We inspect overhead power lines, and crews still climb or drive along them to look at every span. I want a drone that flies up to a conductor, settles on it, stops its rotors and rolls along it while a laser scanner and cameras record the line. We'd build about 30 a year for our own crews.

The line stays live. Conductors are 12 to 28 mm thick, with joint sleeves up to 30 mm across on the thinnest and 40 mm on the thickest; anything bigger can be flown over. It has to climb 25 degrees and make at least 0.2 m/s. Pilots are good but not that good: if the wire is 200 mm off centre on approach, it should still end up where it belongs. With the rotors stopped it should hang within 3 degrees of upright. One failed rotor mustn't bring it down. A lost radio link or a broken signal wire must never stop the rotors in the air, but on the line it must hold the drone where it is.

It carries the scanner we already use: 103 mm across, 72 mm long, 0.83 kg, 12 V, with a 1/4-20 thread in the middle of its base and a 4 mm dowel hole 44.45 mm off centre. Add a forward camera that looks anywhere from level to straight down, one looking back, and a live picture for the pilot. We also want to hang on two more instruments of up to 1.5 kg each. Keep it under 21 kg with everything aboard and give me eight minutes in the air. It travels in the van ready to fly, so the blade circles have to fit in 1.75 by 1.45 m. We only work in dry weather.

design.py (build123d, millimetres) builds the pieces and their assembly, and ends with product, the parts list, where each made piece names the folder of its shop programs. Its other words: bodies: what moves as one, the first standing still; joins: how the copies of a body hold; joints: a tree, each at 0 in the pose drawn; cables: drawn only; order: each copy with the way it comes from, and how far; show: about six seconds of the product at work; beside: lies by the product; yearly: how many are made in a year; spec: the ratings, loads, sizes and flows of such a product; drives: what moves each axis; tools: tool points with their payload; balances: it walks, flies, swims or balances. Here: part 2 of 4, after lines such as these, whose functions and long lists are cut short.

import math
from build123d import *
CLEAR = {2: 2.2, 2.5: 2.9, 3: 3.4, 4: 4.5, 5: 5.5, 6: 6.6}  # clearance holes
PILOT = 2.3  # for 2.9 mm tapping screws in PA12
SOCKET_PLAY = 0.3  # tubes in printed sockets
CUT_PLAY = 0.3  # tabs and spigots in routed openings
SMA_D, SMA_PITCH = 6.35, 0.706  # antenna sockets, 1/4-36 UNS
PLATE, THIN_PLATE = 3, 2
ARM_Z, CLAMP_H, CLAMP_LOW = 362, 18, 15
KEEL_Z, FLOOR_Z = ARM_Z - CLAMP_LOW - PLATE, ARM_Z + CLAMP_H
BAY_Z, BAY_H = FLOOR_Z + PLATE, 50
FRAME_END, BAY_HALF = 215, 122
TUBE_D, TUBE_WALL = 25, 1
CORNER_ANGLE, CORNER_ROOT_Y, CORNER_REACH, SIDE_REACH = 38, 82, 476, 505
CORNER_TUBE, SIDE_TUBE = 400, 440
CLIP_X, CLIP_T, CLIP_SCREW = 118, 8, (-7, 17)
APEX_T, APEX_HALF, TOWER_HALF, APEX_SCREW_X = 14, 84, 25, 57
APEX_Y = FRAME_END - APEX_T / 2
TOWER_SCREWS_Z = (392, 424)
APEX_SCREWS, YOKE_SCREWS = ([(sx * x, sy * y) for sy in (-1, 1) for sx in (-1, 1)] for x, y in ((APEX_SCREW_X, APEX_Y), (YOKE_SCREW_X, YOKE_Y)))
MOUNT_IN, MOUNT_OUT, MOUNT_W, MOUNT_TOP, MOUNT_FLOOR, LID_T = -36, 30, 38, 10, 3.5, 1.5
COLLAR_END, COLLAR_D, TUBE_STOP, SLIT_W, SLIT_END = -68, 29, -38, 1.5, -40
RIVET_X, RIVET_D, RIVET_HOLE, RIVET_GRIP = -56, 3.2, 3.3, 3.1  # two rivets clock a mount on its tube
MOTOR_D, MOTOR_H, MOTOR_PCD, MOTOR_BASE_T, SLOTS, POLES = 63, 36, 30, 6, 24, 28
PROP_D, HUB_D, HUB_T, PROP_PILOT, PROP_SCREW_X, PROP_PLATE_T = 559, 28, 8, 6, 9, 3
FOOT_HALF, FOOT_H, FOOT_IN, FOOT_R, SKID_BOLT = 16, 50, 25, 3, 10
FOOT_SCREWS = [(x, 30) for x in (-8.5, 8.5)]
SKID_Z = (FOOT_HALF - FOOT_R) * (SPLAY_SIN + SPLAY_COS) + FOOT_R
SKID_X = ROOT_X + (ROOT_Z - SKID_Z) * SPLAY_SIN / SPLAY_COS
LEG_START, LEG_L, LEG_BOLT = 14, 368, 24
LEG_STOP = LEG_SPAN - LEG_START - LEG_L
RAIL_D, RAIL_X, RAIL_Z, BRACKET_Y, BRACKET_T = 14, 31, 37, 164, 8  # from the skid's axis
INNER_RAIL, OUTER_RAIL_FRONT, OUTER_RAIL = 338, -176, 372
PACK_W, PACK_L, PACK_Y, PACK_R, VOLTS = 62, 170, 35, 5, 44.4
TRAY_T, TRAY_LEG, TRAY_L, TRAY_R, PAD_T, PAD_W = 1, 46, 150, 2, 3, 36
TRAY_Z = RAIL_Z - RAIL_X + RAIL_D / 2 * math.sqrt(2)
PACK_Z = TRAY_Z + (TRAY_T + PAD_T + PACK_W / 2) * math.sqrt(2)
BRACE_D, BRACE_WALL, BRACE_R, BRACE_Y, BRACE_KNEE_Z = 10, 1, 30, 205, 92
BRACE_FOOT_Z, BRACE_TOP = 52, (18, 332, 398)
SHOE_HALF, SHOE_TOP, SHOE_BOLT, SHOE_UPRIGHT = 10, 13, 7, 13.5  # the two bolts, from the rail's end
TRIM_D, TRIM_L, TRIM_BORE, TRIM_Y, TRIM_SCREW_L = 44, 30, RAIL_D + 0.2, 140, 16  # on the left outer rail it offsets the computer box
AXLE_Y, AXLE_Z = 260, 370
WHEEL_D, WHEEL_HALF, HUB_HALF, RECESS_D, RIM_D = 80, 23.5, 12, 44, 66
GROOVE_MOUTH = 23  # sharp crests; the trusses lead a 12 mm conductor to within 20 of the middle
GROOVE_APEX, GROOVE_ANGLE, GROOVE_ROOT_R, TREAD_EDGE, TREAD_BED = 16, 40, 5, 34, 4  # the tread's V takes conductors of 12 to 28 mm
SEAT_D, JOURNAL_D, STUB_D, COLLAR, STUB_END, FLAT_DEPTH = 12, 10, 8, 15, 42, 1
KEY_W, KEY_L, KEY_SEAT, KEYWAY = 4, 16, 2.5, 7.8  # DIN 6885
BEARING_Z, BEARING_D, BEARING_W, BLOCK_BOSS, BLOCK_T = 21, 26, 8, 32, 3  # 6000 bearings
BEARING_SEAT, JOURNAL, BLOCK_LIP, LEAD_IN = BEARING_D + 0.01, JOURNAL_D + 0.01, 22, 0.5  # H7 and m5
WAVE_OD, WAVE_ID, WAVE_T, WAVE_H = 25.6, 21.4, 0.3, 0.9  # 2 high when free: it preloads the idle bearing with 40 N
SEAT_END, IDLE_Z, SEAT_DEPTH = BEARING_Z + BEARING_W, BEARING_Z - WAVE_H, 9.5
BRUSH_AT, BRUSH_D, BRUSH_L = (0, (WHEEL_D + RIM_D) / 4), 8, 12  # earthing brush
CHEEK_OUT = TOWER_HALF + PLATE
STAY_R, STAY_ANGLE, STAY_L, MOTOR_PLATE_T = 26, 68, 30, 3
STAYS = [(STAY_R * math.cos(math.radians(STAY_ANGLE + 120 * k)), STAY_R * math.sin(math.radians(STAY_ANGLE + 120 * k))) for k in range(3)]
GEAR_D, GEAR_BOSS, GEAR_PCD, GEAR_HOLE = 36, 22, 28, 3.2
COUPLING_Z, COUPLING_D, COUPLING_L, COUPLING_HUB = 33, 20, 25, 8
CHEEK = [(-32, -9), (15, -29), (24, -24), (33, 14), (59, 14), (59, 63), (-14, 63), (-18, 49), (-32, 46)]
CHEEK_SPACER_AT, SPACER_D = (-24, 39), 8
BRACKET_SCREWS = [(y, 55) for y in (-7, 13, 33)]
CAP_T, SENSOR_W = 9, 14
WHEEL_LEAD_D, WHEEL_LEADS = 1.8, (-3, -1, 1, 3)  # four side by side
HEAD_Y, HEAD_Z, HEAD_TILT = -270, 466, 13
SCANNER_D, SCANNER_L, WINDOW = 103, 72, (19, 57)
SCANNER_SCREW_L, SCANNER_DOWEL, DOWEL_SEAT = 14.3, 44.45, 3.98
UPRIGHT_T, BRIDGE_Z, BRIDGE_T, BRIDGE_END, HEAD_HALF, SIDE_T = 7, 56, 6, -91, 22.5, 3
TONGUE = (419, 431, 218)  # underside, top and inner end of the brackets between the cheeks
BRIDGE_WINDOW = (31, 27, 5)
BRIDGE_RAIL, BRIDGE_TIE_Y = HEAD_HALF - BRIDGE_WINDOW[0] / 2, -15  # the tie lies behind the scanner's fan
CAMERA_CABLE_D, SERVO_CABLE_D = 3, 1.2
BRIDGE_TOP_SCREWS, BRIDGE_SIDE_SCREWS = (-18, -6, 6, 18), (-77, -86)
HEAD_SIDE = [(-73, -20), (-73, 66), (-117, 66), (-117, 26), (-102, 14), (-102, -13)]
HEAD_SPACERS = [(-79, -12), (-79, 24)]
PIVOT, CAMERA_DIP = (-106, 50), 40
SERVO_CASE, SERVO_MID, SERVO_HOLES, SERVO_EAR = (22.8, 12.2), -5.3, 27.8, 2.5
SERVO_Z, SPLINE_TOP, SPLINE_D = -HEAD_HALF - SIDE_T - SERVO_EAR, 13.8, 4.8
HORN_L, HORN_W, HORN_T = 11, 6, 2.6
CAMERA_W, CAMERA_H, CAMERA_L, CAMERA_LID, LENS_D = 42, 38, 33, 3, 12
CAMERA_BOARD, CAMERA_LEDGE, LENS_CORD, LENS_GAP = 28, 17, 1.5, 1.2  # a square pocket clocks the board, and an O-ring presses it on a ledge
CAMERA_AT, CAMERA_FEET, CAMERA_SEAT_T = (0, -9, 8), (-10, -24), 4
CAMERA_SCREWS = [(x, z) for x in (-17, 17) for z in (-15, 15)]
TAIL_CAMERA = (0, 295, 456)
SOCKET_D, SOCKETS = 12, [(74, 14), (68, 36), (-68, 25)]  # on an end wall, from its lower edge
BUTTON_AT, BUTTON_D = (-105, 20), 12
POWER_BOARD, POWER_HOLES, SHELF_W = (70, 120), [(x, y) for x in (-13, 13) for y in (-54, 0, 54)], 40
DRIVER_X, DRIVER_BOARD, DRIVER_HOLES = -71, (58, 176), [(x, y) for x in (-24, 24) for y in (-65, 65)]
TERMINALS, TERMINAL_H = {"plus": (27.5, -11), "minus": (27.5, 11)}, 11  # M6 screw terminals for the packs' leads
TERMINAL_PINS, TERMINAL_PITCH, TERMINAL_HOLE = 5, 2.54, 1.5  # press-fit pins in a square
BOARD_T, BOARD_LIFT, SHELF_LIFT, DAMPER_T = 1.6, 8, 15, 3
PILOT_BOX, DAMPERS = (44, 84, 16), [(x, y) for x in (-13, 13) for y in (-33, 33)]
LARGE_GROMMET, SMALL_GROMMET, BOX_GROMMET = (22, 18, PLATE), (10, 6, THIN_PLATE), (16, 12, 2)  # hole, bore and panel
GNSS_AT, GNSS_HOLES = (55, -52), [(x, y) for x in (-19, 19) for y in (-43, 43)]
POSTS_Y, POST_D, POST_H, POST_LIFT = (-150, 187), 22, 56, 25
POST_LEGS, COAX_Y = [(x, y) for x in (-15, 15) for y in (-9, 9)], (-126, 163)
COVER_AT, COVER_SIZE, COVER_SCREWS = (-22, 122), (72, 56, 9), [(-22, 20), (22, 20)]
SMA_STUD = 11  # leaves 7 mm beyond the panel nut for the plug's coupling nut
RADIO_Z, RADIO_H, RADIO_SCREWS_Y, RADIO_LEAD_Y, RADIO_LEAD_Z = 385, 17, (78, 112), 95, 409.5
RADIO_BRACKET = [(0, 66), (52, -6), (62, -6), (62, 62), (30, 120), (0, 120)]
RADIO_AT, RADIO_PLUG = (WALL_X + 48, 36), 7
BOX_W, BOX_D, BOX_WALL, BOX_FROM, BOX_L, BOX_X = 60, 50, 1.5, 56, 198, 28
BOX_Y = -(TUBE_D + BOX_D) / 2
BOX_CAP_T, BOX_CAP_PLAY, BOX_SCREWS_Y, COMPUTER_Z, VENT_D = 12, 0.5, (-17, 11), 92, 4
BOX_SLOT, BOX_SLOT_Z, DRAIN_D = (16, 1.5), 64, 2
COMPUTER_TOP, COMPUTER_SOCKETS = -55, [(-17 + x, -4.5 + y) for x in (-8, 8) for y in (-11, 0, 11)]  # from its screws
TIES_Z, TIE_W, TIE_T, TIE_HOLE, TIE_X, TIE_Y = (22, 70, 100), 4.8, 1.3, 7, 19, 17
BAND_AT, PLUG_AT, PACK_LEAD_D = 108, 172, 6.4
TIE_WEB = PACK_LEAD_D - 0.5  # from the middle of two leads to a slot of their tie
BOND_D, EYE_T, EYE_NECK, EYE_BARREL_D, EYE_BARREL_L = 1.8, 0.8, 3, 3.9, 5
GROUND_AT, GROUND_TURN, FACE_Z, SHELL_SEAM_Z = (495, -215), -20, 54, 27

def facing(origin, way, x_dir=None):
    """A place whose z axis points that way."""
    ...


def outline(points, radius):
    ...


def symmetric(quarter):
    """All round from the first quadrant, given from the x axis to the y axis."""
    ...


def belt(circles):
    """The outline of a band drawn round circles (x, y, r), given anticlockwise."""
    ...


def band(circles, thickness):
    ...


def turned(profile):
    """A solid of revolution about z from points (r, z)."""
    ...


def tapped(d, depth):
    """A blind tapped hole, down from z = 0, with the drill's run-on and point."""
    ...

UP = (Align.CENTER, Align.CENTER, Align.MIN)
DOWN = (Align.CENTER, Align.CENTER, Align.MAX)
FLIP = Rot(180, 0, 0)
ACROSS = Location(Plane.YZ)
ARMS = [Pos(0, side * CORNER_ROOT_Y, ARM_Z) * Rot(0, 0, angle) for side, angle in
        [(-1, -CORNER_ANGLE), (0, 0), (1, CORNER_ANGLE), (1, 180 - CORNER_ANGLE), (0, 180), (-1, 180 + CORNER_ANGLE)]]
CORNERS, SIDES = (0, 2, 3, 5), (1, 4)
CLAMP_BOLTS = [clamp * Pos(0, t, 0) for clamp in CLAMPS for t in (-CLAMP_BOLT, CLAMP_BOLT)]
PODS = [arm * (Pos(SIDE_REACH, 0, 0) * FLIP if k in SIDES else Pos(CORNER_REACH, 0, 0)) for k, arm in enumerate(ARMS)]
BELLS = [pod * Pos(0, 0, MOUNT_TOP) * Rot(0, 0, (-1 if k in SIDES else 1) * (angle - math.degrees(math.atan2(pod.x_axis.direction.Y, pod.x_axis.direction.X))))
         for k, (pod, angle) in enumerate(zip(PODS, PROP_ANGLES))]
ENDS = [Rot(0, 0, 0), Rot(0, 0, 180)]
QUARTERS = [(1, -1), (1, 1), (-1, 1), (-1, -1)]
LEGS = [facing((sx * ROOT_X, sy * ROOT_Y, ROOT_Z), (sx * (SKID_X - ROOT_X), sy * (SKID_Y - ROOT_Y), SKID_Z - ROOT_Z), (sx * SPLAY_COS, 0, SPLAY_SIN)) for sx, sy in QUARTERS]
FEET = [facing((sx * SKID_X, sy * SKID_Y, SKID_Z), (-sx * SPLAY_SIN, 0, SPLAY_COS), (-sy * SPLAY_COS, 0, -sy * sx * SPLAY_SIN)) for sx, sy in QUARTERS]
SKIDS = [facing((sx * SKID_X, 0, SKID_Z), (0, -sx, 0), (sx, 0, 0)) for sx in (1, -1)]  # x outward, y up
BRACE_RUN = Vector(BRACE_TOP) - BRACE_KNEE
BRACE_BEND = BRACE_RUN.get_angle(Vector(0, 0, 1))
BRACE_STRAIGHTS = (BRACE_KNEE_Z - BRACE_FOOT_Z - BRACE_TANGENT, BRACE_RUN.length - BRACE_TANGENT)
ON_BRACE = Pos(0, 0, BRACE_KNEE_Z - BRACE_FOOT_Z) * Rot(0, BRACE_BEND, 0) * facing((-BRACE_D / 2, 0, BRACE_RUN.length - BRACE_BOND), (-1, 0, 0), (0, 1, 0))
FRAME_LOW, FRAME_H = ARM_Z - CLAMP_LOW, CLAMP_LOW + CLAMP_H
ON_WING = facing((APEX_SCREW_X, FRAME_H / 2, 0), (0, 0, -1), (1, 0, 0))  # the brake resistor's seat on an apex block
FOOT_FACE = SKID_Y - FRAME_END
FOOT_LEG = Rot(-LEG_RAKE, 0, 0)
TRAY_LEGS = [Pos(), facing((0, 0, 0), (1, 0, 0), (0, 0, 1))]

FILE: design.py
def make_brace():
    with BuildPart() as brace:
        with BuildLine(Plane.XZ) as path:
            Line((0, 0), (0, BRACE_STRAIGHTS[0]))
            JernArc((0, BRACE_STRAIGHTS[0]), (0, 1), BRACE_R, -BRACE_BEND)
            end = (BRACE_R * (1 - math.cos(math.radians(BRACE_BEND))), BRACE_STRAIGHTS[0] + BRACE_R * math.sin(math.radians(BRACE_BEND)))
            PolarLine(end, BRACE_STRAIGHTS[1], 90 - BRACE_BEND)
        with BuildSketch():
            Circle(BRACE_D / 2)
            Circle(BRACE_D / 2 - BRACE_WALL, mode=Mode.SUBTRACT)
        sweep(path=path.line)
        with Locations(ON_BRACE):
            Hole(RIVET_HOLE / 2, BRACE_D / 2)
    return brace.part


def make_brace_shoe():
    """Caps the rear end of an outer rail and takes the foot of a brace."""
    back = BRACE_Y - OUTER_RAIL_FRONT - OUTER_RAIL
    with BuildPart() as shoe:
        with Locations((0, -20, -SHOE_HALF)):
            Box(2 * SHOE_HALF, 29 + back, SHOE_HALF + SHOE_TOP, align=(Align.CENTER, Align.MIN, Align.MIN))
        fillet(shoe.edges(), 3)
        with Locations(facing((0, -20, 0), (0, -1, 0))):
            CounterSinkHole((RAIL_D + SOCKET_PLAY) / 2, RAIL_D / 2 + 0.8, 20, 90)
        with Locations((0, back, BRACE_FOOT_Z - SKID_Z - RAIL_Z)):
            Cylinder((BRACE_D + SOCKET_PLAY) / 2, 30, align=UP, mode=Mode.SUBTRACT)
        with Locations(facing((0, -SHOE_BOLT, 0), (1, 0, 0))):
            Cylinder(CLEAR[3] / 2, 2 * SHOE_HALF, mode=Mode.SUBTRACT)
        with Locations((0, -SHOE_UPRIGHT, SHOE_TOP)):
            Hole(CLEAR[3] / 2)
    return shoe.part


# ---- wheel drives; z runs along the axle


def cheek_plate(brush):
    with BuildPart() as cheek:
        with BuildSketch():
            add(outline(CHEEK, 4))
            Circle((BLOCK_BOSS + CUT_PLAY) / 2, mode=Mode.SUBTRACT)
            with Locations(*STAYS, CHEEK_SPACER_AT, *BRACKET_SCREWS):
                Circle(CLEAR[3] / 2, mode=Mode.SUBTRACT)
            with Locations(*[(AXLE_Y - APEX_Y, z - AXLE_Z) for z in TOWER_SCREWS_Z]):
                Circle(CLEAR[4] / 2, mode=Mode.SUBTRACT)
            if brush:
                with Locations(BRUSH_AT):
                    Circle(BRUSH_D / 2 + 0.1, mode=Mode.SUBTRACT)
        extrude(amount=PLATE)
    return cheek.part


def make_cheek():
    return cheek_plate(False)


def make_idle_cheek():
    return cheek_plate(True)


def make_earthing_brush():
    """Its flange lies on z = 0, and its sprung carbon is drawn as the wheel's rim holds it back"""
    r, tip = BRUSH_D / 2, WHEEL_HALF - CHEEK_OUT
    return turned([(0, tip), (2, tip), (2, -PLATE), (r, -PLATE), (r, 0), (r + 1, 0), (r + 1, 1.5), (r, 1.5), (r, BRUSH_L - 3), (1.5, BRUSH_L - 3), (1.5, BRUSH_L), (0, BRUSH_L)])


def three_lobes(lobe, waist):
    """A plate that reaches the three stays, with a swelling between each two."""
    return belt([circle for x, y in STAYS for circle in ((x, y, lobe), (0, 0, waist))])


def make_bearing_block():
    inner = SEAT_END - SEAT_DEPTH - CHEEK_OUT
    with BuildPart() as block:
        with BuildSketch():
            add(three_lobes(5, 19))
            with Locations(*STAYS):
                Circle(CLEAR[3] / 2, mode=Mode.SUBTRACT)
        extrude(amount=BLOCK_T)
        Cylinder(BLOCK_BOSS / 2, -inner, align=DOWN)
        with Locations(facing((0, 0, inner), (0, 0, -1))):
            CounterBoreHole(BLOCK_LIP / 2, BEARING_SEAT / 2, SEAT_DEPTH)
        chamfer(block.edges().group_by(Axis.Z)[0], LEAD_IN)
    return block.part


def make_motor_plate():
    with BuildPart() as plate:
        with BuildSketch():
            add(three_lobes(5, 19))
            Circle(GEAR_BOSS / 2 + 0.1, mode=Mode.SUBTRACT)
            with Locations(*STAYS):
                Circle(CLEAR[3] / 2, mode=Mode.SUBTRACT)
            with PolarLocations(GEAR_PCD / 2, 4, 45):
                Circle(GEAR_HOLE / 2, mode=Mode.SUBTRACT)
        extrude(amount=MOTOR_PLATE_T)
    return plate.part


def make_sensor_cap():
    with BuildPart() as cap:
        with BuildSketch():
            add(three_lobes(4.5, 18))
            with Locations(*STAYS):
                Circle(PILOT / 2, mode=Mode.SUBTRACT)
            Circle(2.5, mode=Mode.SUBTRACT)
        extrude(amount=CAP_T)
        chamfer(cap.faces().sort_by(Axis.Z)[-1].outer_wire().edges(), 1.5)
        Box(SENSOR_W + 0.6, SENSOR_W + 0.6, 4, align=UP, mode=Mode.SUBTRACT)
    return cap.part


def make_distance_sensor():
    with BuildPart() as sensor:
        Box(SENSOR_W, SENSOR_W, 1.6, align=DOWN)
        Box(5, 6, 3, align=DOWN)
    return sensor.part


GROOVE_SIN, GROOVE_TAN = math.sin(math.radians(GROOVE_ANGLE)), math.tan(math.radians(GROOVE_ANGLE))
GROOVE_ROOT = GROOVE_APEX + GROOVE_ROOT_R / GROOVE_SIN - GROOVE_ROOT_R
TREAD_HALF = (TREAD_EDGE - GROOVE_APEX) * GROOVE_TAN
# From the crest down to the floor of the metal; the rubber lies on all but the first flank
WHEEL_GROOVE = [(WHEEL_D / 2, GROOVE_MOUTH), (TREAD_EDGE, TREAD_HALF), (TREAD_EDGE - TREAD_BED, TREAD_HALF), (GROOVE_APEX, TREAD_BED * GROOVE_TAN)]
WHEEL_RECESS = [(RIM_D / 2, WHEEL_HALF), (RECESS_D / 2, HUB_HALF), (SEAT_D / 2 + LEAD_IN, HUB_HALF), (SEAT_D / 2, HUB_HALF - LEAD_IN)]
WHEEL_SIDE = [*reversed(WHEEL_RECESS), (WHEEL_D / 2, WHEEL_HALF), *WHEEL_GROOVE]


def make_wheel():
    with BuildPart() as wheel:
        add(turned(WHEEL_SIDE + [(r, -z) for r, z in reversed(WHEEL_SIDE)]))
        Box(KEYWAY, KEY_W, 2 * HUB_HALF, align=(Align.MIN, Align.CENTER, Align.CENTER), mode=Mode.SUBTRACT)
    return wheel.part


def make_tread():
    bed = WHEEL_GROOVE[1:]
    with BuildPart() as tread:
        with BuildSketch(Plane.XZ):
            Polygon(*bed, *[(r, -z) for r, z in reversed(bed)], align=None)
            with BuildSketch(mode=Mode.SUBTRACT) as vee:
                Polygon((GROOVE_APEX, 0), (TREAD_EDGE, -TREAD_HALF), (TREAD_EDGE, TREAD_HALF), align=None)
                fillet(vee.vertices().sort_by(Axis.X)[0], GROOVE_ROOT_R)
        revolve(axis=Axis.Z)
    return tread.part


AXLE_END = SEAT_END + 1
# From the driven end to the collar, and from the idle end to the collar
AXLE_DRIVEN = [(STUB_D / 2 - 0.5, STUB_END), (STUB_D / 2 - 0.005, STUB_END - 0.5), (STUB_D / 2 - 0.005, AXLE_END), (JOURNAL / 2 - LEAD_IN, AXLE_END), (JOURNAL / 2, AXLE_END - LEAD_IN),
               (JOURNAL / 2, BEARING_Z - 0.5), (SEAT_D / 2 - 0.5, BEARING_Z - 0.5), (SEAT_D / 2 - 0.01, BEARING_Z - 1), (SEAT_D / 2 - 0.01, -HUB_HALF), (COLLAR / 2, -HUB_HALF)]
AXLE_IDLE = [(JOURNAL / 2 - LEAD_IN, -AXLE_END), (JOURNAL / 2, LEAD_IN - AXLE_END), (JOURNAL / 2, -IDLE_Z), (COLLAR / 2, -IDLE_Z)]
MAGNET_D, MAGNET_H, MAGNET_SEAT = 6, 3, 6.1  # read by the distance sensor


def make_axle():
    with BuildPart() as axle:
        add(turned([(0, STUB_END), *AXLE_DRIVEN, *reversed(AXLE_IDLE), (0, -AXLE_END)]))
        with BuildSketch(Plane.YZ.offset(SEAT_D / 2 - KEY_SEAT)):
            SlotOverall(KEY_L + 0.2, KEY_W, rotation=90)
        extrude(amount=KEY_W, mode=Mode.SUBTRACT)
        with Locations((STUB_D / 2 - FLAT_DEPTH, 0, COUPLING_Z)):
            Box(2, STUB_D, STUB_END, align=(Align.MIN, Align.CENTER, Align.MIN), mode=Mode.SUBTRACT)
        with Locations((0, 0, -AXLE_END)):
            Cylinder(MAGNET_SEAT / 2, MAGNET_H, align=UP, mode=Mode.SUBTRACT)
    return axle.part


RING_L, RING_BORE = BEARING_Z - HUB_HALF, SEAT_D + 0.1


def make_axle_ring():
    return turned([(RING_BORE / 2, 0), (COLLAR / 2, 0), (COLLAR / 2, RING_L), (RING_BORE / 2, RING_L)])


def spacer(length):
    with BuildPart() as part:
        Cylinder(SPACER_D / 2, length)
        with Locations(Pos(0, 0, length / 2), Pos(0, 0, -length / 2) * FLIP):
            add(tapped(3, 8), mode=Mode.SUBTRACT)
    return part.part


def make_cheek_spacer():
    return spacer(2 * TOWER_HALF)


def make_head_spacer():
    return spacer(2 * HEAD_HALF)


def make_key():
    with BuildPart() as key:
        with BuildSketch():
            SlotOverall(KEY_L, KEY_W)
        extrude(amount=KEY_W)
    return key.part


def make_bearing_inner():
    return turned([(JOURNAL_D / 2, 0), (7.55, 0), (7.55, BEARING_W), (JOURNAL_D / 2, BEARING_W)])


def make_bearing_outer():
    r = BEARING_D / 2
    return turned([(7.6, 0.4), (10.5, 0.4), (10.5, 0), (r - 0.3, 0), (r, 0.3), (r, BEARING_W - 0.3), (r - 0.3, BEARING_W), (10.5, BEARING_W), (10.5, BEARING_W - 0.4), (7.6, BEARING_W - 0.4)])


def make_wave_washer():
    wave, turns = (WAVE_H - WAVE_T) / 2, [math.radians(10 * k) for k in range(36)]
    rims = [Edge.make_spline([(d / 2 * math.cos(t), d / 2 * math.sin(t), wave + wave * math.cos(3 * t)) for t in turns], periodic=True) for d in (WAVE_ID, WAVE_OD)]
    with BuildPart() as washer:
        extrude(Face.make_surface_from_curves(*rims), amount=WAVE_T, dir=(0, 0, 1))
    return washer.part


def sector(angle, inner, outer):
    with BuildSketch() as sketch:
        reach = 2 * outer
        Polygon((0, 0), (reach, -reach * math.tan(math.radians(angle / 2))), (reach, reach * math.tan(math.radians(angle / 2))), align=None)
        Circle(outer, mode=Mode.INTERSECT)
        Circle(inner, mode=Mode.SUBTRACT)
    return sketch.sketch


def make_coupling_hub():
    with BuildPart() as hub:
        Cylinder(COUPLING_D / 2, COUPLING_HUB, align=UP)
        with BuildSketch(Plane.XY.offset(COUPLING_HUB)):
            with PolarLocations(0, 2):
                add(sector(50, 5.5, COUPLING_D / 2))
        extrude(amount=COUPLING_L - 2 * COUPLING_HUB - 1)
        Hole(STUB_D / 2)
        with Locations(facing((COUPLING_D / 2, 0, COUPLING_HUB / 2), (1, 0, 0))):
            Hole(3 / 2, COUPLING_D / 2)
    return hub.part


def make_coupling_spider():
    with BuildPart() as spider:
        with BuildSketch():
            Circle(5.4)
            with PolarLocations(0, 4, 45):
                add(sector(40, 5, COUPLING_D / 2))
            Circle(STUB_D / 2 + 0.3, mode=Mode.SUBTRACT)
        extrude(amount=COUPLING_L - 2 * COUPLING_HUB - 1)
    return spider.part


# The gear motor: its face lies on z = 0 and its shaft points to +z.
GEAR_FRONT, GEAR_RING, GEAR_BACK, CAN_L, BRAKE_L, GEAR_SHAFT = 8, 22, 9.5, 57, 14, 20
GEAR_L = GEAR_FRONT + GEAR_RING + GEAR_BACK


def make_gearbox_front():
    with BuildPart() as front:
        Cylinder(GEAR_D / 2, GEAR_FRONT, align=DOWN)
        with PolarLocations(GEAR_PCD / 2, 4, 45):
            Hole(3 / 2, 7)
        Cylinder(GEAR_BOSS / 2, 2.5, align=UP)
        Hole(STUB_D / 2 + 0.05)
    return front.part


def make_gearbox_ring():
    return turned([(0, 0), (GEAR_D / 2, 0), (GEAR_D / 2, -GEAR_RING), (0, -GEAR_RING)])


def make_gearbox_back():
    return turned([(0, 0), (GEAR_D / 2, 0), (GEAR_D / 2, -GEAR_BACK), (0, -GEAR_BACK)])


def make_drive_motor():
    r = GEAR_D / 2
    with BuildPart() as motor:
        add(turned([(0, 0), (r + 0.5, 0), (r + 0.5, -36), (r, -36), (r, 1 - CAN_L), (r - 1, -CAN_L), (0, -CAN_L)]))
        with Locations((0, 0, -43)):
            with PolarLocations(r, 4, 25):
                Box(5, 11, 4, mode=Mode.SUBTRACT)  # vents at the brushes
    return motor.part


def make_drive_brake():
    """The end cap holds a spring-applied brake on the motor's shaft"""
    r = GEAR_D / 2 - 1.5
    return turned([(0, 0), (r, 0), (r, 2 - BRAKE_L), (r - 2, -BRAKE_L), (0, -BRAKE_L)])


def make_drive_shaft():
    with BuildPart() as shaft:
        add(turned([(0, -7), (STUB_D / 2, -7), (STUB_D / 2, GEAR_SHAFT - 0.4), (STUB_D / 2 - 0.4, GEAR_SHAFT), (0, GEAR_SHAFT)]))
        with Locations((STUB_D / 2 - FLAT_DEPTH, 0, 5)):
            Box(2, STUB_D, GEAR_SHAFT, align=(Align.MIN, Align.CENTER, Align.MIN), mode=Mode.SUBTRACT)
    return shaft.part


# ---- scanner head and cameras


def make_scanner():
    """Its base lies on z = 0, with a 1/4-20 thread and a dowel hole."""
    r = SCANNER_D / 2
    with BuildPart() as scanner:
        add(turned([(0, 0), (r - 1, 0), (r, 1), (r, WINDOW[0]), (r - 4, WINDOW[0]), (r - 4, WINDOW[1]), (r, WINDOW[1]), (r, SCANNER_L - 3), (r - 3, SCANNER_L), (0, SCANNER_L)]))
        with Locations(facing((r - 2, 0, 9), (1, 0, 0))):
            Cylinder(6, 9, align=UP)  # cable gland
        Cylinder(6.35 / 2, 9, align=UP, mode=Mode.SUBTRACT)
        with Locations((0, SCANNER_DOWEL, 0)):
            Cylinder(2.02, 5.5, align=UP, mode=Mode.SUBTRACT)
    return scanner.part


def make_scanner_window():
    r = SCANNER_D / 2
    return turned([(r - 4, WINDOW[0]), (r - 0.5, WINDOW[0]), (r - 1.5, WINDOW[1]), (r - 4, WINDOW[1])])


def make_scanner_bracket():
    """An angle between the front cheeks; its origin is the middle of the scanner's base."""
    tilted = lambda y, z: tuple(Vector(y, z).rotate(Axis.Z, -HEAD_TILT))[:2]
    face = lambda y, high: tilted(y, (high + y * math.sin(math.radians(HEAD_TILT))) / math.cos(math.radians(HEAD_TILT)))
    low, top, end = TONGUE[0] - HEAD_Z, TONGUE[1] - HEAD_Z, -TONGUE[2] - HEAD_Y
    upright = ACROSS.inverse() * Rot(-HEAD_TILT, 0, 0)
    with BuildPart() as bracket:
        with BuildSketch() as profile:
            Polygon(face(0, low), (end, low), (end, top), face(UPRIGHT_T, top), tilted(UPRIGHT_T, BRIDGE_Z), tilted(0, BRIDGE_Z), align=None)
            fillet(profile.vertices().sort_by_distance(face(UPRIGHT_T, top))[0], 10)
        extrude(amount=TOWER_HALF, both=True)
        with Locations(upright * facing((0, 0, 0), (0, -1, 0))):
            Hole(CLEAR[6] / 2, UPRIGHT_T)
        with Locations(upright * facing((0, 0, SCANNER_DOWEL), (0, -1, 0))):
            Hole(DOWEL_SEAT / 2, UPRIGHT_T)
        with Locations(*[upright * Pos(x, UPRIGHT_T / 2, BRIDGE_Z) for x in BRIDGE_TOP_SCREWS],
                       *[facing((y - AXLE_Y - HEAD_Y, z + AXLE_Z - HEAD_Z, s * TOWER_HALF), (0, 0, s)) for y, z in BRACKET_SCREWS for s in (-1, 1)]):
            add(tapped(3, 8), mode=Mode.SUBTRACT)
    return bracket.part


def make_bridge():
    """Reaches over the scanner to the camera's side plates."""
    with BuildPart() as bridge:
        with BuildSketch():
            with Locations((0, (UPRIGHT_T + BRIDGE_END) / 2)):
                RectangleRounded(2 * HEAD_HALF, UPRIGHT_T - BRIDGE_END, 2)
            with Locations((0, -20), (0, -53)):
                RectangleRounded(*BRIDGE_WINDOW, mode=Mode.SUBTRACT)
            with Locations(*[(x, UPRIGHT_T / 2) for x in BRIDGE_TOP_SCREWS]):
                Circle(CLEAR[3] / 2, mode=Mode.SUBTRACT)
        extrude(amount=BRIDGE_T)
        with Locations(*[facing((s * HEAD_HALF, y, BRIDGE_T / 2), (s, 0, 0)) for s in (-1, 1) for y in BRIDGE_SIDE_SCREWS]):
            add(tapped(3, 8), mode=Mode.SUBTRACT)
    return bridge.part


def head_side():
    with BuildSketch() as sketch:
        add(outline(HEAD_SIDE, 3))
        add(outline([(-86, -8), (-86, 17), (-96, 11), (-96, -6)], 2), mode=Mode.SUBTRACT)
        add(outline([(-79, 32), (-79, 51), (-93, 51), (-93, 27)], 2), mode=Mode.SUBTRACT)
        with Locations(*HEAD_SPACERS, *[(y, BRIDGE_Z + BRIDGE_T / 2) for y in BRIDGE_SIDE_SCREWS]):
            Circle(CLEAR[3] / 2, mode=Mode.SUBTRACT)
    return sketch.sketch


SERVO_SCREWS = [(PIVOT[0], PIVOT[1] + SERVO_MID + s * SERVO_HOLES / 2) for s in (-1, 1)]
BUSH_D, BUSH_SEAT, BUSH_BORE, BUSH_L = 10, 9.97, 8, 5.5


def make_servo_plate():
    with BuildPart() as plate:
        with BuildSketch():
            add(head_side())
            with Locations((PIVOT[0], PIVOT[1] + SERVO_MID)):
                RectangleRounded(SERVO_CASE[1] + 0.5, SERVO_CASE[0] + 0.5, 0.5, mode=Mode.SUBTRACT)
            with Locations(*SERVO_SCREWS):
                Circle(2 / 2, mode=Mode.SUBTRACT)
        extrude(amount=SIDE_T)
    return plate.part


def make_pivot_plate():
    with BuildPart() as plate:
        with BuildSketch():
            add(head_side())
            with Locations(PIVOT):
                Circle(BUSH_SEAT / 2, mode=Mode.SUBTRACT)
        extrude(amount=SIDE_T)
    return plate.part


def make_pivot_bush():
    return turned([(BUSH_BORE / 2, 0), (7.5, 0), (7.5, 1), (BUSH_D / 2, 1), (BUSH_D / 2, BUSH_L), (BUSH_BORE / 2, BUSH_L)])


def make_servo_case():
    with BuildPart() as case:
        with Locations((SERVO_MID, 0, -15.9)):
            Box(*SERVO_CASE, 22.7, align=UP)
        fillet(case.edges().filter_by(Axis.Z), 0.6)
        with BuildSketch():
            with Locations((SERVO_MID, 0)):
                RectangleRounded(32.3, SERVO_CASE[1], 1)
                with GridLocations(SERVO_HOLES, 0, 2, 1):
                    Circle(CLEAR[2] / 2, mode=Mode.SUBTRACT)
        extrude(amount=SERVO_EAR)
        with BuildSketch():
            Circle(5.8)
            with Locations((-6.6, 0)):
                Circle(2.8)
        extrude(amount=SPLINE_TOP - 3)
        with Locations((0, 0, SPLINE_TOP - 3)):
            Hole(SPLINE_D / 2 + 0.05, 5)
    return case.part


def make_servo_output():
    """The spline with its horn."""
    with BuildPart() as output:
        with BuildSketch(Plane.XY.offset(SPLINE_TOP)):
            SlotOverall(HORN_L, HORN_W)
        extrude(amount=-HORN_T)
        with Locations((0, 0, SPLINE_TOP)):
            Cylinder(SPLINE_D / 2, 7.9, align=DOWN)
            Hole(2 / 2, 4.5)
    return output.part


HORN_SEAT = SERVO_Z + SPLINE_TOP + 3


def make_camera_cradle():
    """Sits on the servo's horn at one end and runs in the bush at the other."""
    start, shoulder, end = SERVO_Z + SPLINE_TOP - HORN_T, HEAD_HALF - 1.6, HEAD_HALF + BUSH_L - 1
    with BuildPart() as cradle:
        with Locations(ACROSS):
            add(turned([(0, start), (7.5, start), (7.5, shoulder), (BUSH_BORE / 2 - 0.15, shoulder), (BUSH_BORE / 2 - 0.15, end - LEAD_IN), (BUSH_BORE / 2 - 0.15 - LEAD_IN, end), (0, end)]))
        with BuildSketch(Plane.XY.offset(CAMERA_AT[2])):
            RectangleRounded(26, 41, 3, align=(Align.CENTER, Align.MAX))
            with Locations(*[(0, CAMERA_AT[1] + y) for y in CAMERA_FEET]):
                Circle(CLEAR[3] / 2, mode=Mode.SUBTRACT)
        extrude(amount=-CAMERA_SEAT_T)
        with Locations(facing((end, 0, 0), (1, 0, 0))):
            CounterBoreHole(CLEAR[2] / 2, 2.2, end - HORN_SEAT)
        with BuildSketch(Plane.YZ.offset(start)):
            SlotOverall(HORN_L + SOCKET_PLAY, HORN_W + SOCKET_PLAY, rotation=90)
        extrude(amount=HORN_T, mode=Mode.SUBTRACT)
    return cradle.part


CAMERA_ROOM, CAMERA_DEPTH, CAMERA_LEAD_D = 24, 27, 6


def make_camera_housing():
    """It looks toward -y; the origin is the middle of its rear lower edge."""
    with BuildPart() as housing:
        with BuildSketch(Plane.XZ):
            RectangleRounded(CAMERA_W, CAMERA_H, 1, align=(Align.CENTER, Align.MIN))
        extrude(amount=CAMERA_L)
        for side, depth in ((CAMERA_BOARD + CUT_PLAY, CAMERA_LEDGE), (CAMERA_ROOM, CAMERA_DEPTH)):
            with BuildSketch(Plane.XZ.offset(CAMERA_L)):
                with Locations((0, CAMERA_H / 2)):
                    RectangleRounded(side, side, 4)
            extrude(amount=-depth, mode=Mode.SUBTRACT)
        with Locations(facing((0, 0, CAMERA_H / 2), (0, 1, 0))):
            Hole(CAMERA_LEAD_D / 2, CAMERA_L)
        with Locations(*[facing((0, y, 0), (0, 0, -1)) for y in CAMERA_FEET]):
            Hole(3 / 2, 8)
        with Locations(*[facing((x, -CAMERA_L, CAMERA_H / 2 + z), (0, -1, 0)) for x, z in CAMERA_SCREWS]):
            add(tapped(2.5, 7), mode=Mode.SUBTRACT)
    return housing.part


def make_grommet(hole, bore, panel):
    r, inner = hole / 2, bore / 2
    return turned([(inner, 1.5), (r + 1.5, 1.5), (r + 1.5, 0), (r, 0), (r, -panel), (r + 0.6, -panel), (r - 0.5, -panel - 1.5), (inner, -panel - 1.5)])


def make_camera_lid():
    with BuildPart() as lid:
        with BuildSketch():
            RectangleRounded(CAMERA_W, CAMERA_H, 1)
            Circle(LENS_D / 2 + CUT_PLAY, mode=Mode.SUBTRACT)
            with Locations(*CAMERA_SCREWS):
                Circle(CLEAR[2.5] / 2, mode=Mode.SUBTRACT)
        extrude(amount=CAMERA_LID)
    return lid.part


def make_camera_module():
    with BuildPart() as module:
        add(turned([(0, -CAMERA_LEDGE), (8, -CAMERA_LEDGE), (8, -LENS_GAP), (LENS_D / 2, -LENS_GAP), (LENS_D / 2, 6), (4.5, 6), (4, 5), (0, 5.6)]))
        with BuildSketch(Plane.XY.offset(-CAMERA_LEDGE)):
            RectangleRounded(CAMERA_BOARD, CAMERA_BOARD, 4)
        extrude(amount=4)
    return module.part


def make_lens_ring():
    with BuildPart() as ring:
        Torus((LENS_D + LENS_CORD) / 2, LENS_CORD / 2)
    return ring.part


TAIL = [(TONGUE[2], TONGUE[0]), (298, TONGUE[0]), (312, 388), (342, 388), (342, 420), (332, TAIL_CAMERA[2]), (293, TAIL_CAMERA[2]), (283, TONGUE[1]), (TONGUE[2], TONGUE[1])]
BRACE_HEADS = [facing((s * BRACE_TOP[0], *BRACE_TOP[1:]), (-s * BRACE_RUN.X, -BRACE_RUN.Y, -BRACE_RUN.Z)) for s in (1, -1)]


def make_tail_bracket():
    """Stands between the rear cheeks, carries the rear camera and takes the heads of both braces"""
    home = Pos(0, -AXLE_Y, -AXLE_Z)
    with BuildPart() as tail:
        with BuildSketch(Plane(home * ACROSS)):
            add(outline(TAIL, 2))
            add(outline([(297, 428), (331, 422), (326, TAIL_CAMERA[2] - CAMERA_SEAT_T), (301, TAIL_CAMERA[2] - CAMERA_SEAT_T)], 1), mode=Mode.SUBTRACT)
        extrude(amount=TOWER_HALF, both=True)
        with Locations(*[home * head * Pos(0, 0, -4) for head in BRACE_HEADS]):
            Cylinder(8.5, 30, align=UP)
        with Locations(*[home * head for head in BRACE_HEADS]):
            Cylinder((BRACE_D + SOCKET_PLAY) / 2, 40, align=UP, mode=Mode.SUBTRACT)
        with Locations(*[home * facing((0, TAIL_CAMERA[1] - y, 380), (0, 0, -1)) for y in CAMERA_FEET]):
            CounterBoreHole(CLEAR[3] / 2, 3.5, TAIL_CAMERA[2] - CAMERA_SEAT_T - 380)
        with Locations(*[facing((s * TOWER_HALF, -y, z), (s, 0, 0)) for y, z in BRACKET_SCREWS for s in (-1, 1)]):
            Hole(PILOT / 2, 12)
    return tail.part


# ---- equipment bay


def board(size, holes, thickness=BOARD_T, hole_d=3.2):
    with BuildPart() as part:
        with BuildSketch():
            RectangleRounded(*size, 3)
            with Locations(*holes):
                Circle(hole_d / 2, mode=Mode.SUBTRACT)
        extrude(amount=thickness)
    return part.part


def make_power_board():
    with BuildPart() as part:
        add(board(POWER_BOARD, POWER_HOLES))
        with Locations(*TERMINALS.values()):
            with GridLocations(TERMINAL_PITCH, TERMINAL_PITCH, TERMINAL_PINS, TERMINAL_PINS):
                Hole(TERMINAL_HOLE / 2)
    return part.part


def make_driver_board():
    return board(DRIVER_BOARD, DRIVER_HOLES)


def make_shelf():
    return board((SHELF_W, POWER_BOARD[1]), POWER_HOLES, THIN_PLATE, CLEAR[3])


def make_damper():
    with BuildPart() as damper:
        with BuildSketch():
            RectangleRounded(14, 14, 2)
        extrude(amount=DAMPER_T)
    return damper.part


def case(length, width, height, radius=3):
    """A bought unit in a plain case, standing on z = 0."""
    with BuildPart() as part:
        with BuildSketch():
            RectangleRounded(length, width, radius)
        extrude(amount=height)
        chamfer(part.edges().group_by(Axis.Z)[-1], 0.8)
    return part.part


def make_flight_controller():
    with BuildPart() as pilot:
        add(case(*PILOT_BOX))
        with Locations((0, 0, PILOT_BOX[2] / 2)):
            with GridLocations(0, PILOT_BOX[1], 1, 2):
                Box(30, 4, 6, mode=Mode.SUBTRACT)  # keyed sockets
            with GridLocations(PILOT_BOX[0], 16, 2, 4):
                Box(4, 11, 5, mode=Mode.SUBTRACT)
    return pilot.part


def make_gnss_receiver():
    with BuildPart() as receiver:
        add(case(50, 98, 3, 5))
        add(case(44, 70, 12))
        with Locations((-12, -35, 7)):
            Box(11, 4, 5, mode=Mode.SUBTRACT)  # keyed socket
        with Locations(*[(x, y, 3) for x, y in GNSS_HOLES]):
            Hole(CLEAR[5] / 2)
    return receiver.part


def make_modem():
    return case(32, 56, 12)


def make_power_module():
    return case(24, 42, 12)


def make_receiver():
    return case(44, 26, 6)


def make_receiver_cover():
    with BuildPart() as cover:
        add(case(*COVER_SIZE, 6))
        with Locations((0, -8, 0)):
            Box(62, 30, COVER_SIZE[2] - 2, align=UP, mode=Mode.SUBTRACT)
        with Locations(*[(x, y, COVER_SIZE[2]) for x, y in COVER_SCREWS]):
            Hole(CLEAR[5] / 2)
    return cover.part

def make_post_plate():
    with BuildPart() as plate:
        with BuildSketch():
            RectangleRounded(40, 28, 5)
            Circle(CLEAR[6] / 2, mode=Mode.SUBTRACT)
            with Locations(*POST_LEGS):
                Circle(CLEAR[3] / 2, mode=Mode.SUBTRACT)
        extrude(amount=THIN_PLATE)
    return plate.part


def make_post():
    r = POST_D / 2
    return turned([(0, -SMA_STUD), (SMA_D / 2, -SMA_STUD), (SMA_D / 2, 0), (r, 0), (r, 16), (r - 0.6, 16.6), (r - 0.6, POST_H - 1.5), (r - 2, POST_H), (0, POST_H)])


def make_whip():
    with BuildPart() as whip:
        add(turned([(0, -SMA_STUD), (SMA_D / 2, -SMA_STUD), (SMA_D / 2, 0), (4.5, 0), (4.5, 5), (3, 7), (3, 34), (0, 34)]))
        with Locations((0, 0, 34)):
            Sphere(3.6)
            with Locations(Rot(-24, 0, 0)):
                add(turned([(0, 0), (2.8, 0), (2.4, 85), (1.4, 87), (0, 87)]))
    return whip.part


def make_radio_bracket():
    with BuildPart() as bracket:
        with BuildSketch():
            add(outline(RADIO_BRACKET, 3))
        extrude(amount=RADIO_H)
        with BuildSketch():
            add(outline([(14, 54), (54, -1), (58, -1), (58, 61), (28, 116), (14, 116)], 1.5))
        extrude(amount=RADIO_H - 3, mode=Mode.SUBTRACT)
        with Locations(*[facing((0, y, RADIO_H / 2), (-1, 0, 0)) for y in RADIO_SCREWS_Y]):
            Hole(PILOT / 2, 10)
    return bracket.part


def make_video_transmitter():
    with BuildPart() as radio:
        add(case(26, 48, 14))
        with Locations((0, 0, 14)):
            with GridLocations(4, 0, 5, 1):
                Box(2, 40, 5, mode=Mode.SUBTRACT)  # cooling ribs
        with Locations(facing((8, -24, 7), (0, -1, 0))):
            Cylinder(4.5, 26, align=UP)
        with BuildSketch(Plane.XZ.offset(25)):
            with Locations((8, 7)):
                RegularPolygon(4.8, 6, major_radius=False)  # the antenna's coupling nut
        extrude(amount=6)
        with Locations((-2.5, 24, 7)):
            Box(14, 2 * RADIO_PLUG, 7)  # plug of the leads
        with Locations((8, -50, 7)):
            Sphere(6)
        with Locations(facing((8, -50, 7), (-0.1, -0.25, -1))):
            add(turned([(0, 0), (5.2, 0), (4.8, 68), (3, 70), (0, 70)]))
    return radio.part


PLUG_TIP, SOCKET_BACK = 36, -9


def make_panel_socket():
    """A 12 mm socket in a panel from z = -2 to 0, with its push-pull plug, whose sleeve stands out beyond the pillars."""
    ribs = [corner for z in (20, 23, 26) for corner in ((6, z), (5.4, z + 0.8), (6, z + 1.6))]
    return turned([(0, SOCKET_BACK), (SOCKET_D / 2, SOCKET_BACK), (SOCKET_D / 2, 0), (7.5, 0), (7.5, 2), (6.5, 2), (6.5, 4), (7.5, 4), (7.5, 9), (6, 10), *ribs, (6, 31), (3.5, PLUG_TIP), (0, PLUG_TIP)])


def make_arming_button():
    r = BUTTON_D / 2
    with BuildPart() as button:
        add(turned([(0, -18), (r - 1, -18), (r - 1, -12), (r, -12), (r, 0), (7.5, 0), (7.5, 3), (6.5, 4), (5, 4), (5, 6), (0, 6.5)]))
        with PolarLocations(6.5, 4):
            Cylinder(4, 2.5, align=UP)  # lobes of the bezel
    return button.part


# ---- computer box; z runs down the leg


def make_box_shell():
    with BuildPart() as shell:
        with BuildSketch():
            Rectangle(BOX_W, BOX_D)
            Rectangle(BOX_W - 2 * BOX_WALL, BOX_D - 2 * BOX_WALL, mode=Mode.SUBTRACT)
        extrude(amount=BOX_L)
        with Locations(*BOX_SCREWS):
            Hole(CLEAR[3] / 2, BOX_WALL)
        with Locations(*[facing((TIE_X, BOX_D / 2, z), (0, 1, 0)) for z in TIES_Z], *[facing((-BOX_W / 2, TIE_Y, z), (-1, 0, 0)) for z in TIES_Z]):
            Hole(TIE_HOLE / 2, BOX_WALL)
        with Locations(*[facing((-BOX_W / 2, y, z), (-1, 0, 0)) for y in (-18, -10, -2, 6) for z in (18, 26, 34)]):
            Hole(VENT_D / 2, BOX_WALL)  # air outlet
        with Locations(*[facing((x, -BOX_D / 2, BOX_L - BOX_CAP_T - DRAIN_D), (0, -1, 0)) for x in (-15, -5, 5, 15)]):
            Hole(DRAIN_D / 2, BOX_WALL)
        with BuildSketch(Plane.YZ.offset(BOX_W / 2)):
            with Locations(*[(y, BOX_SLOT_Z) for y in BOX_SCREWS_Y]):
                SlotOverall(*BOX_SLOT, rotation=90)
        extrude(amount=-BOX_WALL, mode=Mode.SUBTRACT)
    return shell.part


BOX_SCREWS = [facing((BOX_W / 2, y, z), (1, 0, 0)) for z in (BOX_CAP_T / 2, BOX_L - BOX_CAP_T / 2, COMPUTER_Z) for y in BOX_SCREWS_Y]


def box_cap(hand):
    with BuildPart() as cap:
        with BuildSketch():
            RectangleRounded(BOX_W - 2 * BOX_WALL - BOX_CAP_PLAY, BOX_D - 2 * BOX_WALL - BOX_CAP_PLAY, 1)
        extrude(amount=BOX_CAP_T)
        with BuildSketch(Plane.XY.offset(BOX_GROMMET[2])):
            with Locations((-5, 0)):
                RectangleRounded(BOX_W - 20, BOX_D - 10, 3)
        extrude(amount=BOX_CAP_T, mode=Mode.SUBTRACT)
        with Locations(*[facing((BOX_W / 2, hand * y, BOX_CAP_T / 2), (1, 0, 0)) for y in BOX_SCREWS_Y]):
            Hole(PILOT / 2, 12)
        with Locations((0, 0, BOX_GROMMET[2])):
            if hand > 0:
                Hole(BOX_GROMMET[0] / 2, BOX_GROMMET[2])  # leads
            else:
                with GridLocations(6, 0, 4, 1):
                    Box(2.5, 30, 4, mode=Mode.SUBTRACT)  # air inlet
    return cap.part


def make_top_cap():
    return box_cap(1)


def make_bottom_cap():
    return box_cap(-1)


def make_computer():
    """Its heat spreader lies on x = 0"""
    with BuildPart() as computer:
        with Locations((0, -4.5, COMPUTER_TOP)):
            Box(34, 35, 130, align=(Align.MAX, Align.CENTER, Align.MIN))
        with Locations(*[(x, y, COMPUTER_TOP) for x, y in COMPUTER_SOCKETS]):
            Box(12, 6, 4, mode=Mode.SUBTRACT)  # keyed sockets
        with Locations(*[facing((0, y, 0), (1, 0, 0)) for y in BOX_SCREWS_Y]):
            Hole(3 / 2, 8)
    return computer.part


def make_box_tie():
    """Runs round the leg tube and through two holes of the box."""
    inner, front = -BOX_W / 2, BOX_D / 2
    with BuildPart() as tie:
        with BuildSketch():
            add(band([(inner, TIE_Y + 1.5, 1), (TIE_X - 2, front - BOX_WALL - 0.5, 1.5), (TIE_X - 2, front + 2, 1.5), (-BOX_X, -BOX_Y, TUBE_D / 2)], TIE_T))
        extrude(amount=TIE_W / 2, both=True)
    return tie.part


def make_lead_band():
    """Holds a battery's two leads to the leg tube."""
    r = PACK_LEAD_D / 2
    with BuildPart() as tie:
        with BuildSketch():
            add(band([(0, 0, TUBE_D / 2), (TUBE_D / 2 + r, -r, r), (TUBE_D / 2 + r, r, r)], TIE_T))
        extrude(amount=5, both=True)
    return tie.part


def make_floor_tie():
    """Holds two of the packs' leads down on the floor, through two slots"""
    r, corner = PACK_LEAD_D / 2, PACK_LEAD_D - TIE_WEB
    with BuildPart() as tie:
        with BuildSketch(Plane.YZ):
            add(band([(TIE_WEB, corner - PLATE, corner), (r, r, r), (-r, r, r), (-TIE_WEB, corner - PLATE, corner)], TIE_T))
        extrude(amount=TIE_W / 2, both=True)
    return tie.part


def make_arm_tie():
    """Holds a wheel drive's leads down on a corner arm, out of the propeller's reach"""
    r = WHEEL_LEAD_D / 2
    with BuildPart() as tie:
        with BuildSketch(Plane.YZ):
            add(band([(0, 0, TUBE_D / 2), (WHEEL_LEADS[-1], TUBE_D / 2 + r, r), (WHEEL_LEADS[0], TUBE_D / 2 + r, r)], TIE_T))
        extrude(amount=TIE_W / 2, both=True)
    return tie.part


def make_bridge_tie():
    """Runs through a window of the bridge and round its rail, and holds the leads of camera and servo out of the propellers' reach"""
    r, half, corner = CAMERA_CABLE_D / 2, BRIDGE_RAIL / 2, 0.5
    with BuildPart() as tie:
        with BuildSketch(Plane.XZ):
            add(band([(-half, corner - BRIDGE_T, corner), (half, corner - BRIDGE_T, corner), (half, -corner, corner), (0, r, r), (-half, -corner, corner)], TIE_T))
        extrude(amount=TIE_W / 2, both=True)
    return tie.part


def make_battery_plug():
    with BuildPart() as plug:
        with BuildSketch():
            SlotOverall(21, 10, rotation=90)
        extrude(amount=21, both=True)
        with BuildSketch():
            Rectangle(12, 23)
            SlotOverall(20, 9, rotation=90, mode=Mode.SUBTRACT)
        extrude(amount=0.4, both=True, mode=Mode.SUBTRACT)  # where the halves part
    return plug.part


def make_plug_tie():
    """Holds the aircraft's half of a battery plug to the leg tube; the pack's half pulls off."""
    with BuildPart() as tie:
        with BuildSketch():
            add(band([(0, 0, TUBE_D / 2), (TUBE_D / 2 + 5, -5.5, 5), (TUBE_D / 2 + 5, 5.5, 5)], TIE_T))
        extrude(amount=TIE_W / 2, both=True)
    return tie.part


# ---- ground set


def octagon(width, depth, corner):
    return symmetric([(width / 2, depth / 2 - corner), (width / 2 - corner, depth / 2)])


GIMBALS, DIALS, DISPLAY_AT = [(-47, 18), (47, 18)], [(-56, -56), (56, -56)], (0, -54)
MONITOR = Pos(-6, 104, 73) * Rot(14, 0, 0)
MONITOR_SIZE = (158, 134, 19)
HOOD_LID = Plane((0, 125, 0.5), x_dir=(1, 0, 0), z_dir=(0, -104, -6))


def make_transmitter():
    with BuildPart() as shell:
        for z, size in [(0, (134, 152, 18)), (20, (176, 172, 22)), (34, (176, 172, 22)), (FACE_Z, (162, 164, 12))]:
            with BuildSketch(Plane.XY.offset(z)):
                Polygon(*octagon(*size), align=None)
        loft(ruled=True)
        with Locations(*[(x, y, FACE_Z) for x, y in GIMBALS]):
            CounterSinkHole(25, 29, 12, 90)
        with Locations((*DISPLAY_AT, FACE_Z)):
            Box(72, 40, 10, mode=Mode.SUBTRACT)
        with BuildSketch(Plane.XY.offset(FACE_Z)):
            with Locations(DISPLAY_AT):
                Rectangle(80, 46)
        extrude(amount=-3, taper=40, mode=Mode.SUBTRACT)  # bevel round the display
        with Locations((0, 22, FACE_Z)):
            Box(14, 44, 8)  # neck-strap eye
        with Locations((0, -9, FACE_Z)):
            Cylinder(5, 5)  # power button
        with BuildSketch(Plane.XY.offset(SHELL_SEAM_Z)):
            Rectangle(200, 200)
            Polygon(*octagon(174.8, 170.8, 21.6), align=None, mode=Mode.SUBTRACT)
        extrude(amount=0.6, mode=Mode.SUBTRACT)  # seam of the two shells
    return shell.part


def make_gimbal():
    with BuildPart() as gimbal:
        add(turned([(0, 0), (25, 0), (25, 5), (18, 5), (16, 2), (9, 2), (6, 7), (1.8, 9), (1.8, 17), (4, 18), (4, 31), (0, 31)]))
    return gimbal.part


def make_display():
    return case(71.8, 39.8, 1.5, 1)


def make_dial():
    with BuildPart() as dial:
        add(turned([(0, 0), (13, 0), (13, 2), (10, 4), (0, 4)]))
        with Locations((0, 0, 4)):
            with PolarLocations(11, 16):
                Box(5, 1, 3, mode=Mode.SUBTRACT)
    return dial.part


def make_knob():
    with BuildPart() as knob:
        add(turned([(0, 0), (5, 0), (4.5, 13), (0, 13)]))
        with Locations((0, 0, 2)):
            with PolarLocations(5, 10):
                Box(1.8, 1, 12, align=UP, mode=Mode.SUBTRACT)
    return knob.part


def make_toggle():
    return turned([(0, 0), (3.5, 0), (3.5, 3), (1.2, 4), (1.8, 22), (0, 22)])


def make_trim():
    with BuildPart() as trim:
        add(case(18, 5, 2, 2))
        add(case(4, 4.6, 7, 1))
    return trim.part


def make_port_cover():
    return case(46, 12, 1.2, 3)


def make_aerial():
    return turned([(0, 0), (4, 0), (4, 20), (3.2, 22), (3.2, 94), (2, 96), (0, 96)])


def make_monitor():
    with BuildPart() as monitor:
        with Locations((0, MONITOR_SIZE[1] / 2, 0)):
            add(case(*MONITOR_SIZE, 4))
        with Locations((0, 70, MONITOR_SIZE[2])):
            Box(140, 96, 3, mode=Mode.SUBTRACT)
        with Locations((0, 11, MONITOR_SIZE[2])):
            with GridLocations(14, 0, 6, 1):
                Box(9, 5, 2)
        with BuildSketch(Plane.XY.offset(12)):
            with Locations((0, MONITOR_SIZE[1] / 2)):
                Rectangle(MONITOR_SIZE[0] + 2, MONITOR_SIZE[1] + 2)
                RectangleRounded(MONITOR_SIZE[0] - 1.2, MONITOR_SIZE[1] - 1.2, 3.4, mode=Mode.SUBTRACT)
        extrude(amount=0.8, mode=Mode.SUBTRACT)  # seam of the case
        with Locations((35, 0, 16)):
            Box(76, 3, 2.5, mode=Mode.SUBTRACT)  # finger notch
        with Locations(facing((MONITOR_SIZE[0] / 2, 66, 7), (1, 0, 0))):
            Hole(3, 4)  # supply jack
    return monitor.part


def make_hood():
    half = MONITOR_SIZE[0] / 2 - 3
    with BuildPart() as hood:
        with BuildSketch(Plane.YZ):
            with BuildLine():
                Polyline((8, 0), (126, 0), (120, 104))
                ThreePointArc((120, 104), (46, 78), (8, 0))
            make_face()
        extrude(amount=half, both=True)
        with BuildSketch(Plane.YZ):
            Polygon((0, 0), (124, 0), (117.4, 115), (0, 115), align=None)
        extrude(amount=half - 2, both=True, mode=Mode.SUBTRACT)
        with GridLocations(2 * half, 0, 2, 1):
            with Locations((0, 76, 0)):
                Box(3, 14, 5, align=UP)  # clips
        with BuildSketch(HOOD_LID):
            RectangleRounded(2 * half + 4, 106, 2, align=(Align.CENTER, Align.MIN))  # the lid's rim stands out beyond the flaps
            with Locations((0, 106)):
                RectangleRounded(20, 7, 2)  # catch
            with Locations((0, 84)):
                RectangleRounded(2 * half + 8, 7, 1.5)  # lugs that hold the flaps
        extrude(amount=-2.5)
        with BuildSketch(HOOD_LID):
            with Locations((0, 6)):
                Rectangle(6, 96, align=(Align.CENTER, Align.MIN))  # rib
        extrude(amount=2.5)
    return hood.part


def make_monitor_arm():
    with BuildPart() as arm:
        with BuildSketch(Plane.YZ):
            under = [tuple((MONITOR * Pos(0, y, 0)).position)[1:] for y in (60, 2)]
            Polygon((46, FACE_Z), (66, FACE_Z), (104, 67), (under[0][0], under[0][1] - 5), *under, (64, FACE_Z + 6), (46, FACE_Z + 6), align=None)
        extrude(amount=4, both=True)
    return arm.part


# ---- standard parts

SCREW_HEADS = {"ISO4762": {2: (3.8, 2, 1.5), 2.5: (4.5, 2.5, 2), 3: (5.5, 3, 2.5), 4: (7, 4, 3), 6.35: (9.5, 6.35, 4.76)},
               "ISO7380": {2.5: (4.7, 1.3, 1.5), 3: (5.7, 1.65, 2), 4: (7.6, 2.2, 2.5), 5: (9.5, 2.75, 3)}}


def make_screw(standard, d, length):
    across, high, key = SCREW_HEADS[standard][d]
    r, tip = across / 2, 0.12 * d
    head = [(r, 0.9 * high), (0.9 * r, high)] if standard == "ISO4762" else [(r, 0.15 * high), (0.9 * r, 0.4 * high), (0.45 * r, high)]
    with BuildPart() as screw:
        add(turned([(0, -length), (d / 2 - tip, -length), (d / 2, tip - length), (d / 2, 0), (r, 0), *head, (0, high)]))
        with BuildSketch(Plane.XY.offset(high)):
            RegularPolygon(key / 2, 6, major_radius=False)
        extrude(amount=-0.55 * high, mode=Mode.SUBTRACT)
    return screw.part


def make_hex_bolt(length):
    """M3, threaded up to the head."""
    with BuildPart() as bolt:
        add(turned([(0, -length), (1.15, -length), (1.5, 0.35 - length), (1.5, 0), (0, 0)]))
        with BuildSketch():
            RegularPolygon(5.5 / 2, 6, major_radius=False)
        extrude(amount=2)
    return bolt.part


EYE_AXIS = EYE_BARREL_D / 2 + 0.1


def make_ring_terminal(d):
    """For a screw of that size; its crimped barrel points to +x."""
    with BuildPart() as terminal:
        with BuildSketch():
            Circle(d)
            Rectangle(d + EYE_NECK + 1, EYE_NECK, align=(Align.MIN, Align.CENTER))
            Circle((d + CUT_PLAY) / 2, mode=Mode.SUBTRACT)
        extrude(amount=EYE_T)
        with Locations(facing((d + EYE_NECK, 0, EYE_AXIS), (1, 0, 0))):
            Cylinder(EYE_BARREL_D / 2, EYE_BARREL_L, align=UP)
    return terminal.part


def make_rivet(grip):
    """A blind rivet as set."""
    r, back = RIVET_D / 2, -grip
    return turned([(0, 0.4), (1, 0.4), (1, 1.3), (2.2, 1.05), (3.35, 0.45), (3.35, 0), (r, 0), (r, back), (2.2, back - 0.4), (2.3, back - 1.3), (1.7, back - 3.2), (0.8, back - 4.4), (0, back - 4.4)])


def make_tapping_screw(length):
    with BuildPart() as screw:
        add(turned([(0, -length), (0.3, -length), (1.45, 2.3 - length), (1.45, 0), (2.75, 0), (2.75, 1.4), (1.8, 2.4), (0, 2.4)]))
        with Locations((0, 0, 2.4)):
            with PolarLocations(0, 2, 0, 180):
                Box(3, 0.7, 2.4, mode=Mode.SUBTRACT)
    return screw.part


def make_set_screw(d, length):
    r, tip = d / 2, 0.12 * d
    with BuildPart() as screw:
        add(turned([(0, -length), (r - tip, -length), (r, tip - length), (r, 0), (0, 0)]))
        with BuildSketch():
            RegularPolygon(r / 2, 6, major_radius=False)
        extrude(amount=-r, mode=Mode.SUBTRACT)
    return screw.part


def make_nut(d, across, high, collar=0):
    with BuildPart() as nut:
        with BuildSketch():
            RegularPolygon(across / 2, 6, major_radius=False)
        extrude(amount=high)
        if collar:
            Cylinder(0.46 * across, collar, align=UP)
        Hole(d / 2)
    return nut.part


def make_standoff(d, across, length, stud=0):
    """Tapped at z = 0; the other end has a stud, or is tapped too."""
    with BuildPart() as part:
        with BuildSketch():
            RegularPolygon(across / 2, 6, major_radius=False)
        extrude(amount=length)
        if stud:
            Cylinder(d / 2, length + stud, align=UP)
        Cylinder(d / 2, 3 * d if stud else length, align=UP, mode=Mode.SUBTRACT)
    return part.part


def make_sleeve(outside, bore, length):
    return turned([(bore / 2, 0), (outside / 2, 0), (outside / 2, length), (bore / 2, length)])


def make_insert(d, length):
    return turned([(d / 2, 0), (d / 2 + 0.5, 0), (d / 2 + 0.5, -length), (d / 2, -length)])


def make_pin(d, length):
    return turned([(0, 0), (d / 2 - 0.2, 0), (d / 2, 0.2), (d / 2, length - 0.2), (d / 2 - 0.2, length), (0, length)])


# ---- where the copies lie

ON_KEEL, ON_FLOOR = Pos(0, 0, KEEL_Z - ARM_Z), Pos(0, 0, BAY_Z - ARM_Z)
LONG_BOLTS = [i for k in CORNERS for i in (4 * k, 4 * k + 1, 4 * k + 2 + (k in (2, 5)))]  # these clamp bolts also carry the leg roots
SHORT_BOLTS = [i for i in range(len(CLAMP_BOLTS)) if i not in LONG_BOLTS]
STRAPPED_BOLTS, STRAPPED_SCREWS = (4, 16), YOKE_SCREWS[1:3]  # the yoke straps lie under these heads
SLEEVES = [CLAMP_BOLTS[i] * ON_KEEL * FLIP for i in LONG_BOLTS]
APEXES = [end * facing((0, APEX_T - FRAME_END, FRAME_LOW), (0, -1, 0), (1, 0, 0)) for end in ENDS]
RESISTOR = APEXES[1] * ON_WING
ALONG_ARM = facing((0, 0, 0), (1, 0, 0), (0, 0, 1))  # a tube's holes stand upright
TUBES = [arm * Pos(TUBE_STOP + (SIDE_REACH - SIDE_TUBE if k in SIDES else CORNER_REACH - CORNER_TUBE), 0, 0) * ALONG_ARM for k, arm in enumerate(ARMS)]
CLIPS = [ARMS[k] * Pos(CLIP_X, 0, 0) for k in SIDES]
MOTORS = [pod * Pos(0, 0, MOUNT_TOP) for pod in PODS]
PROPS = [bell * Pos(0, 0, MOTOR_H + HUB_T / 2) * (FLIP if k in SIDES else Pos()) for k, bell in enumerate(BELLS)]
TRUSSES = [facing((0, sy * (FRAME_END + PLATE / 2) + sx * PLATE / 2, 0), (0, -sx, 0), (sx, 0, 0)) for sx, sy in QUARTERS]
CROSSWISE = lambda place, half, side: place * facing((side * half, 0, 0), (side, 0, 0))
FOOT_BOLTS = [(foot * at, -sx * sy) for foot, (sx, sy) in zip(FEET, QUARTERS) for at in (FOOT_LEG * Pos(0, 0, LEG_STOP + LEG_BOLT), Pos(0, SKID_BOLT, 0))]
ROOT_BOLTS = [leg * Pos(0, 0, LEG_START + LEG_BOLT) for leg in LEGS]
FOOT_INSERTS = [foot * facing((x, FOOT_FACE, z), (0, -1, 0)) for foot in FEET for x, z in FOOT_SCREWS]
BRACKETS = [skid * Pos(0, 0, z) for skid in SKIDS for z in (-BRACKET_Y, BRACKET_Y)]
LENGTHWISE = lambda sx, x, y, z: facing((sx * (SKID_X + x), y, SKID_Z + z), (0, 1, 0), (1, 0, 0))
TRIM = LENGTHWISE(-1, RAIL_X, TRIM_Y, RAIL_Z) * Rot(0, 0, 180)
TRAYS = [Pos(sx * SKID_X, PACK_Y, SKID_Z + TRAY_Z) * Rot(0, -45, 0) for sx in (1, -1)]
PADS = [tray * leg * Pos(TRAY_LEG - PAD_W / 2 - 1, 0, TRAY_T) for tray in TRAYS for leg in TRAY_LEGS]
PACKS = [LENGTHWISE(sx, 0, PACK_Y, PACK_Z) * Rot(0, 0, 45) for sx in (1, -1)]
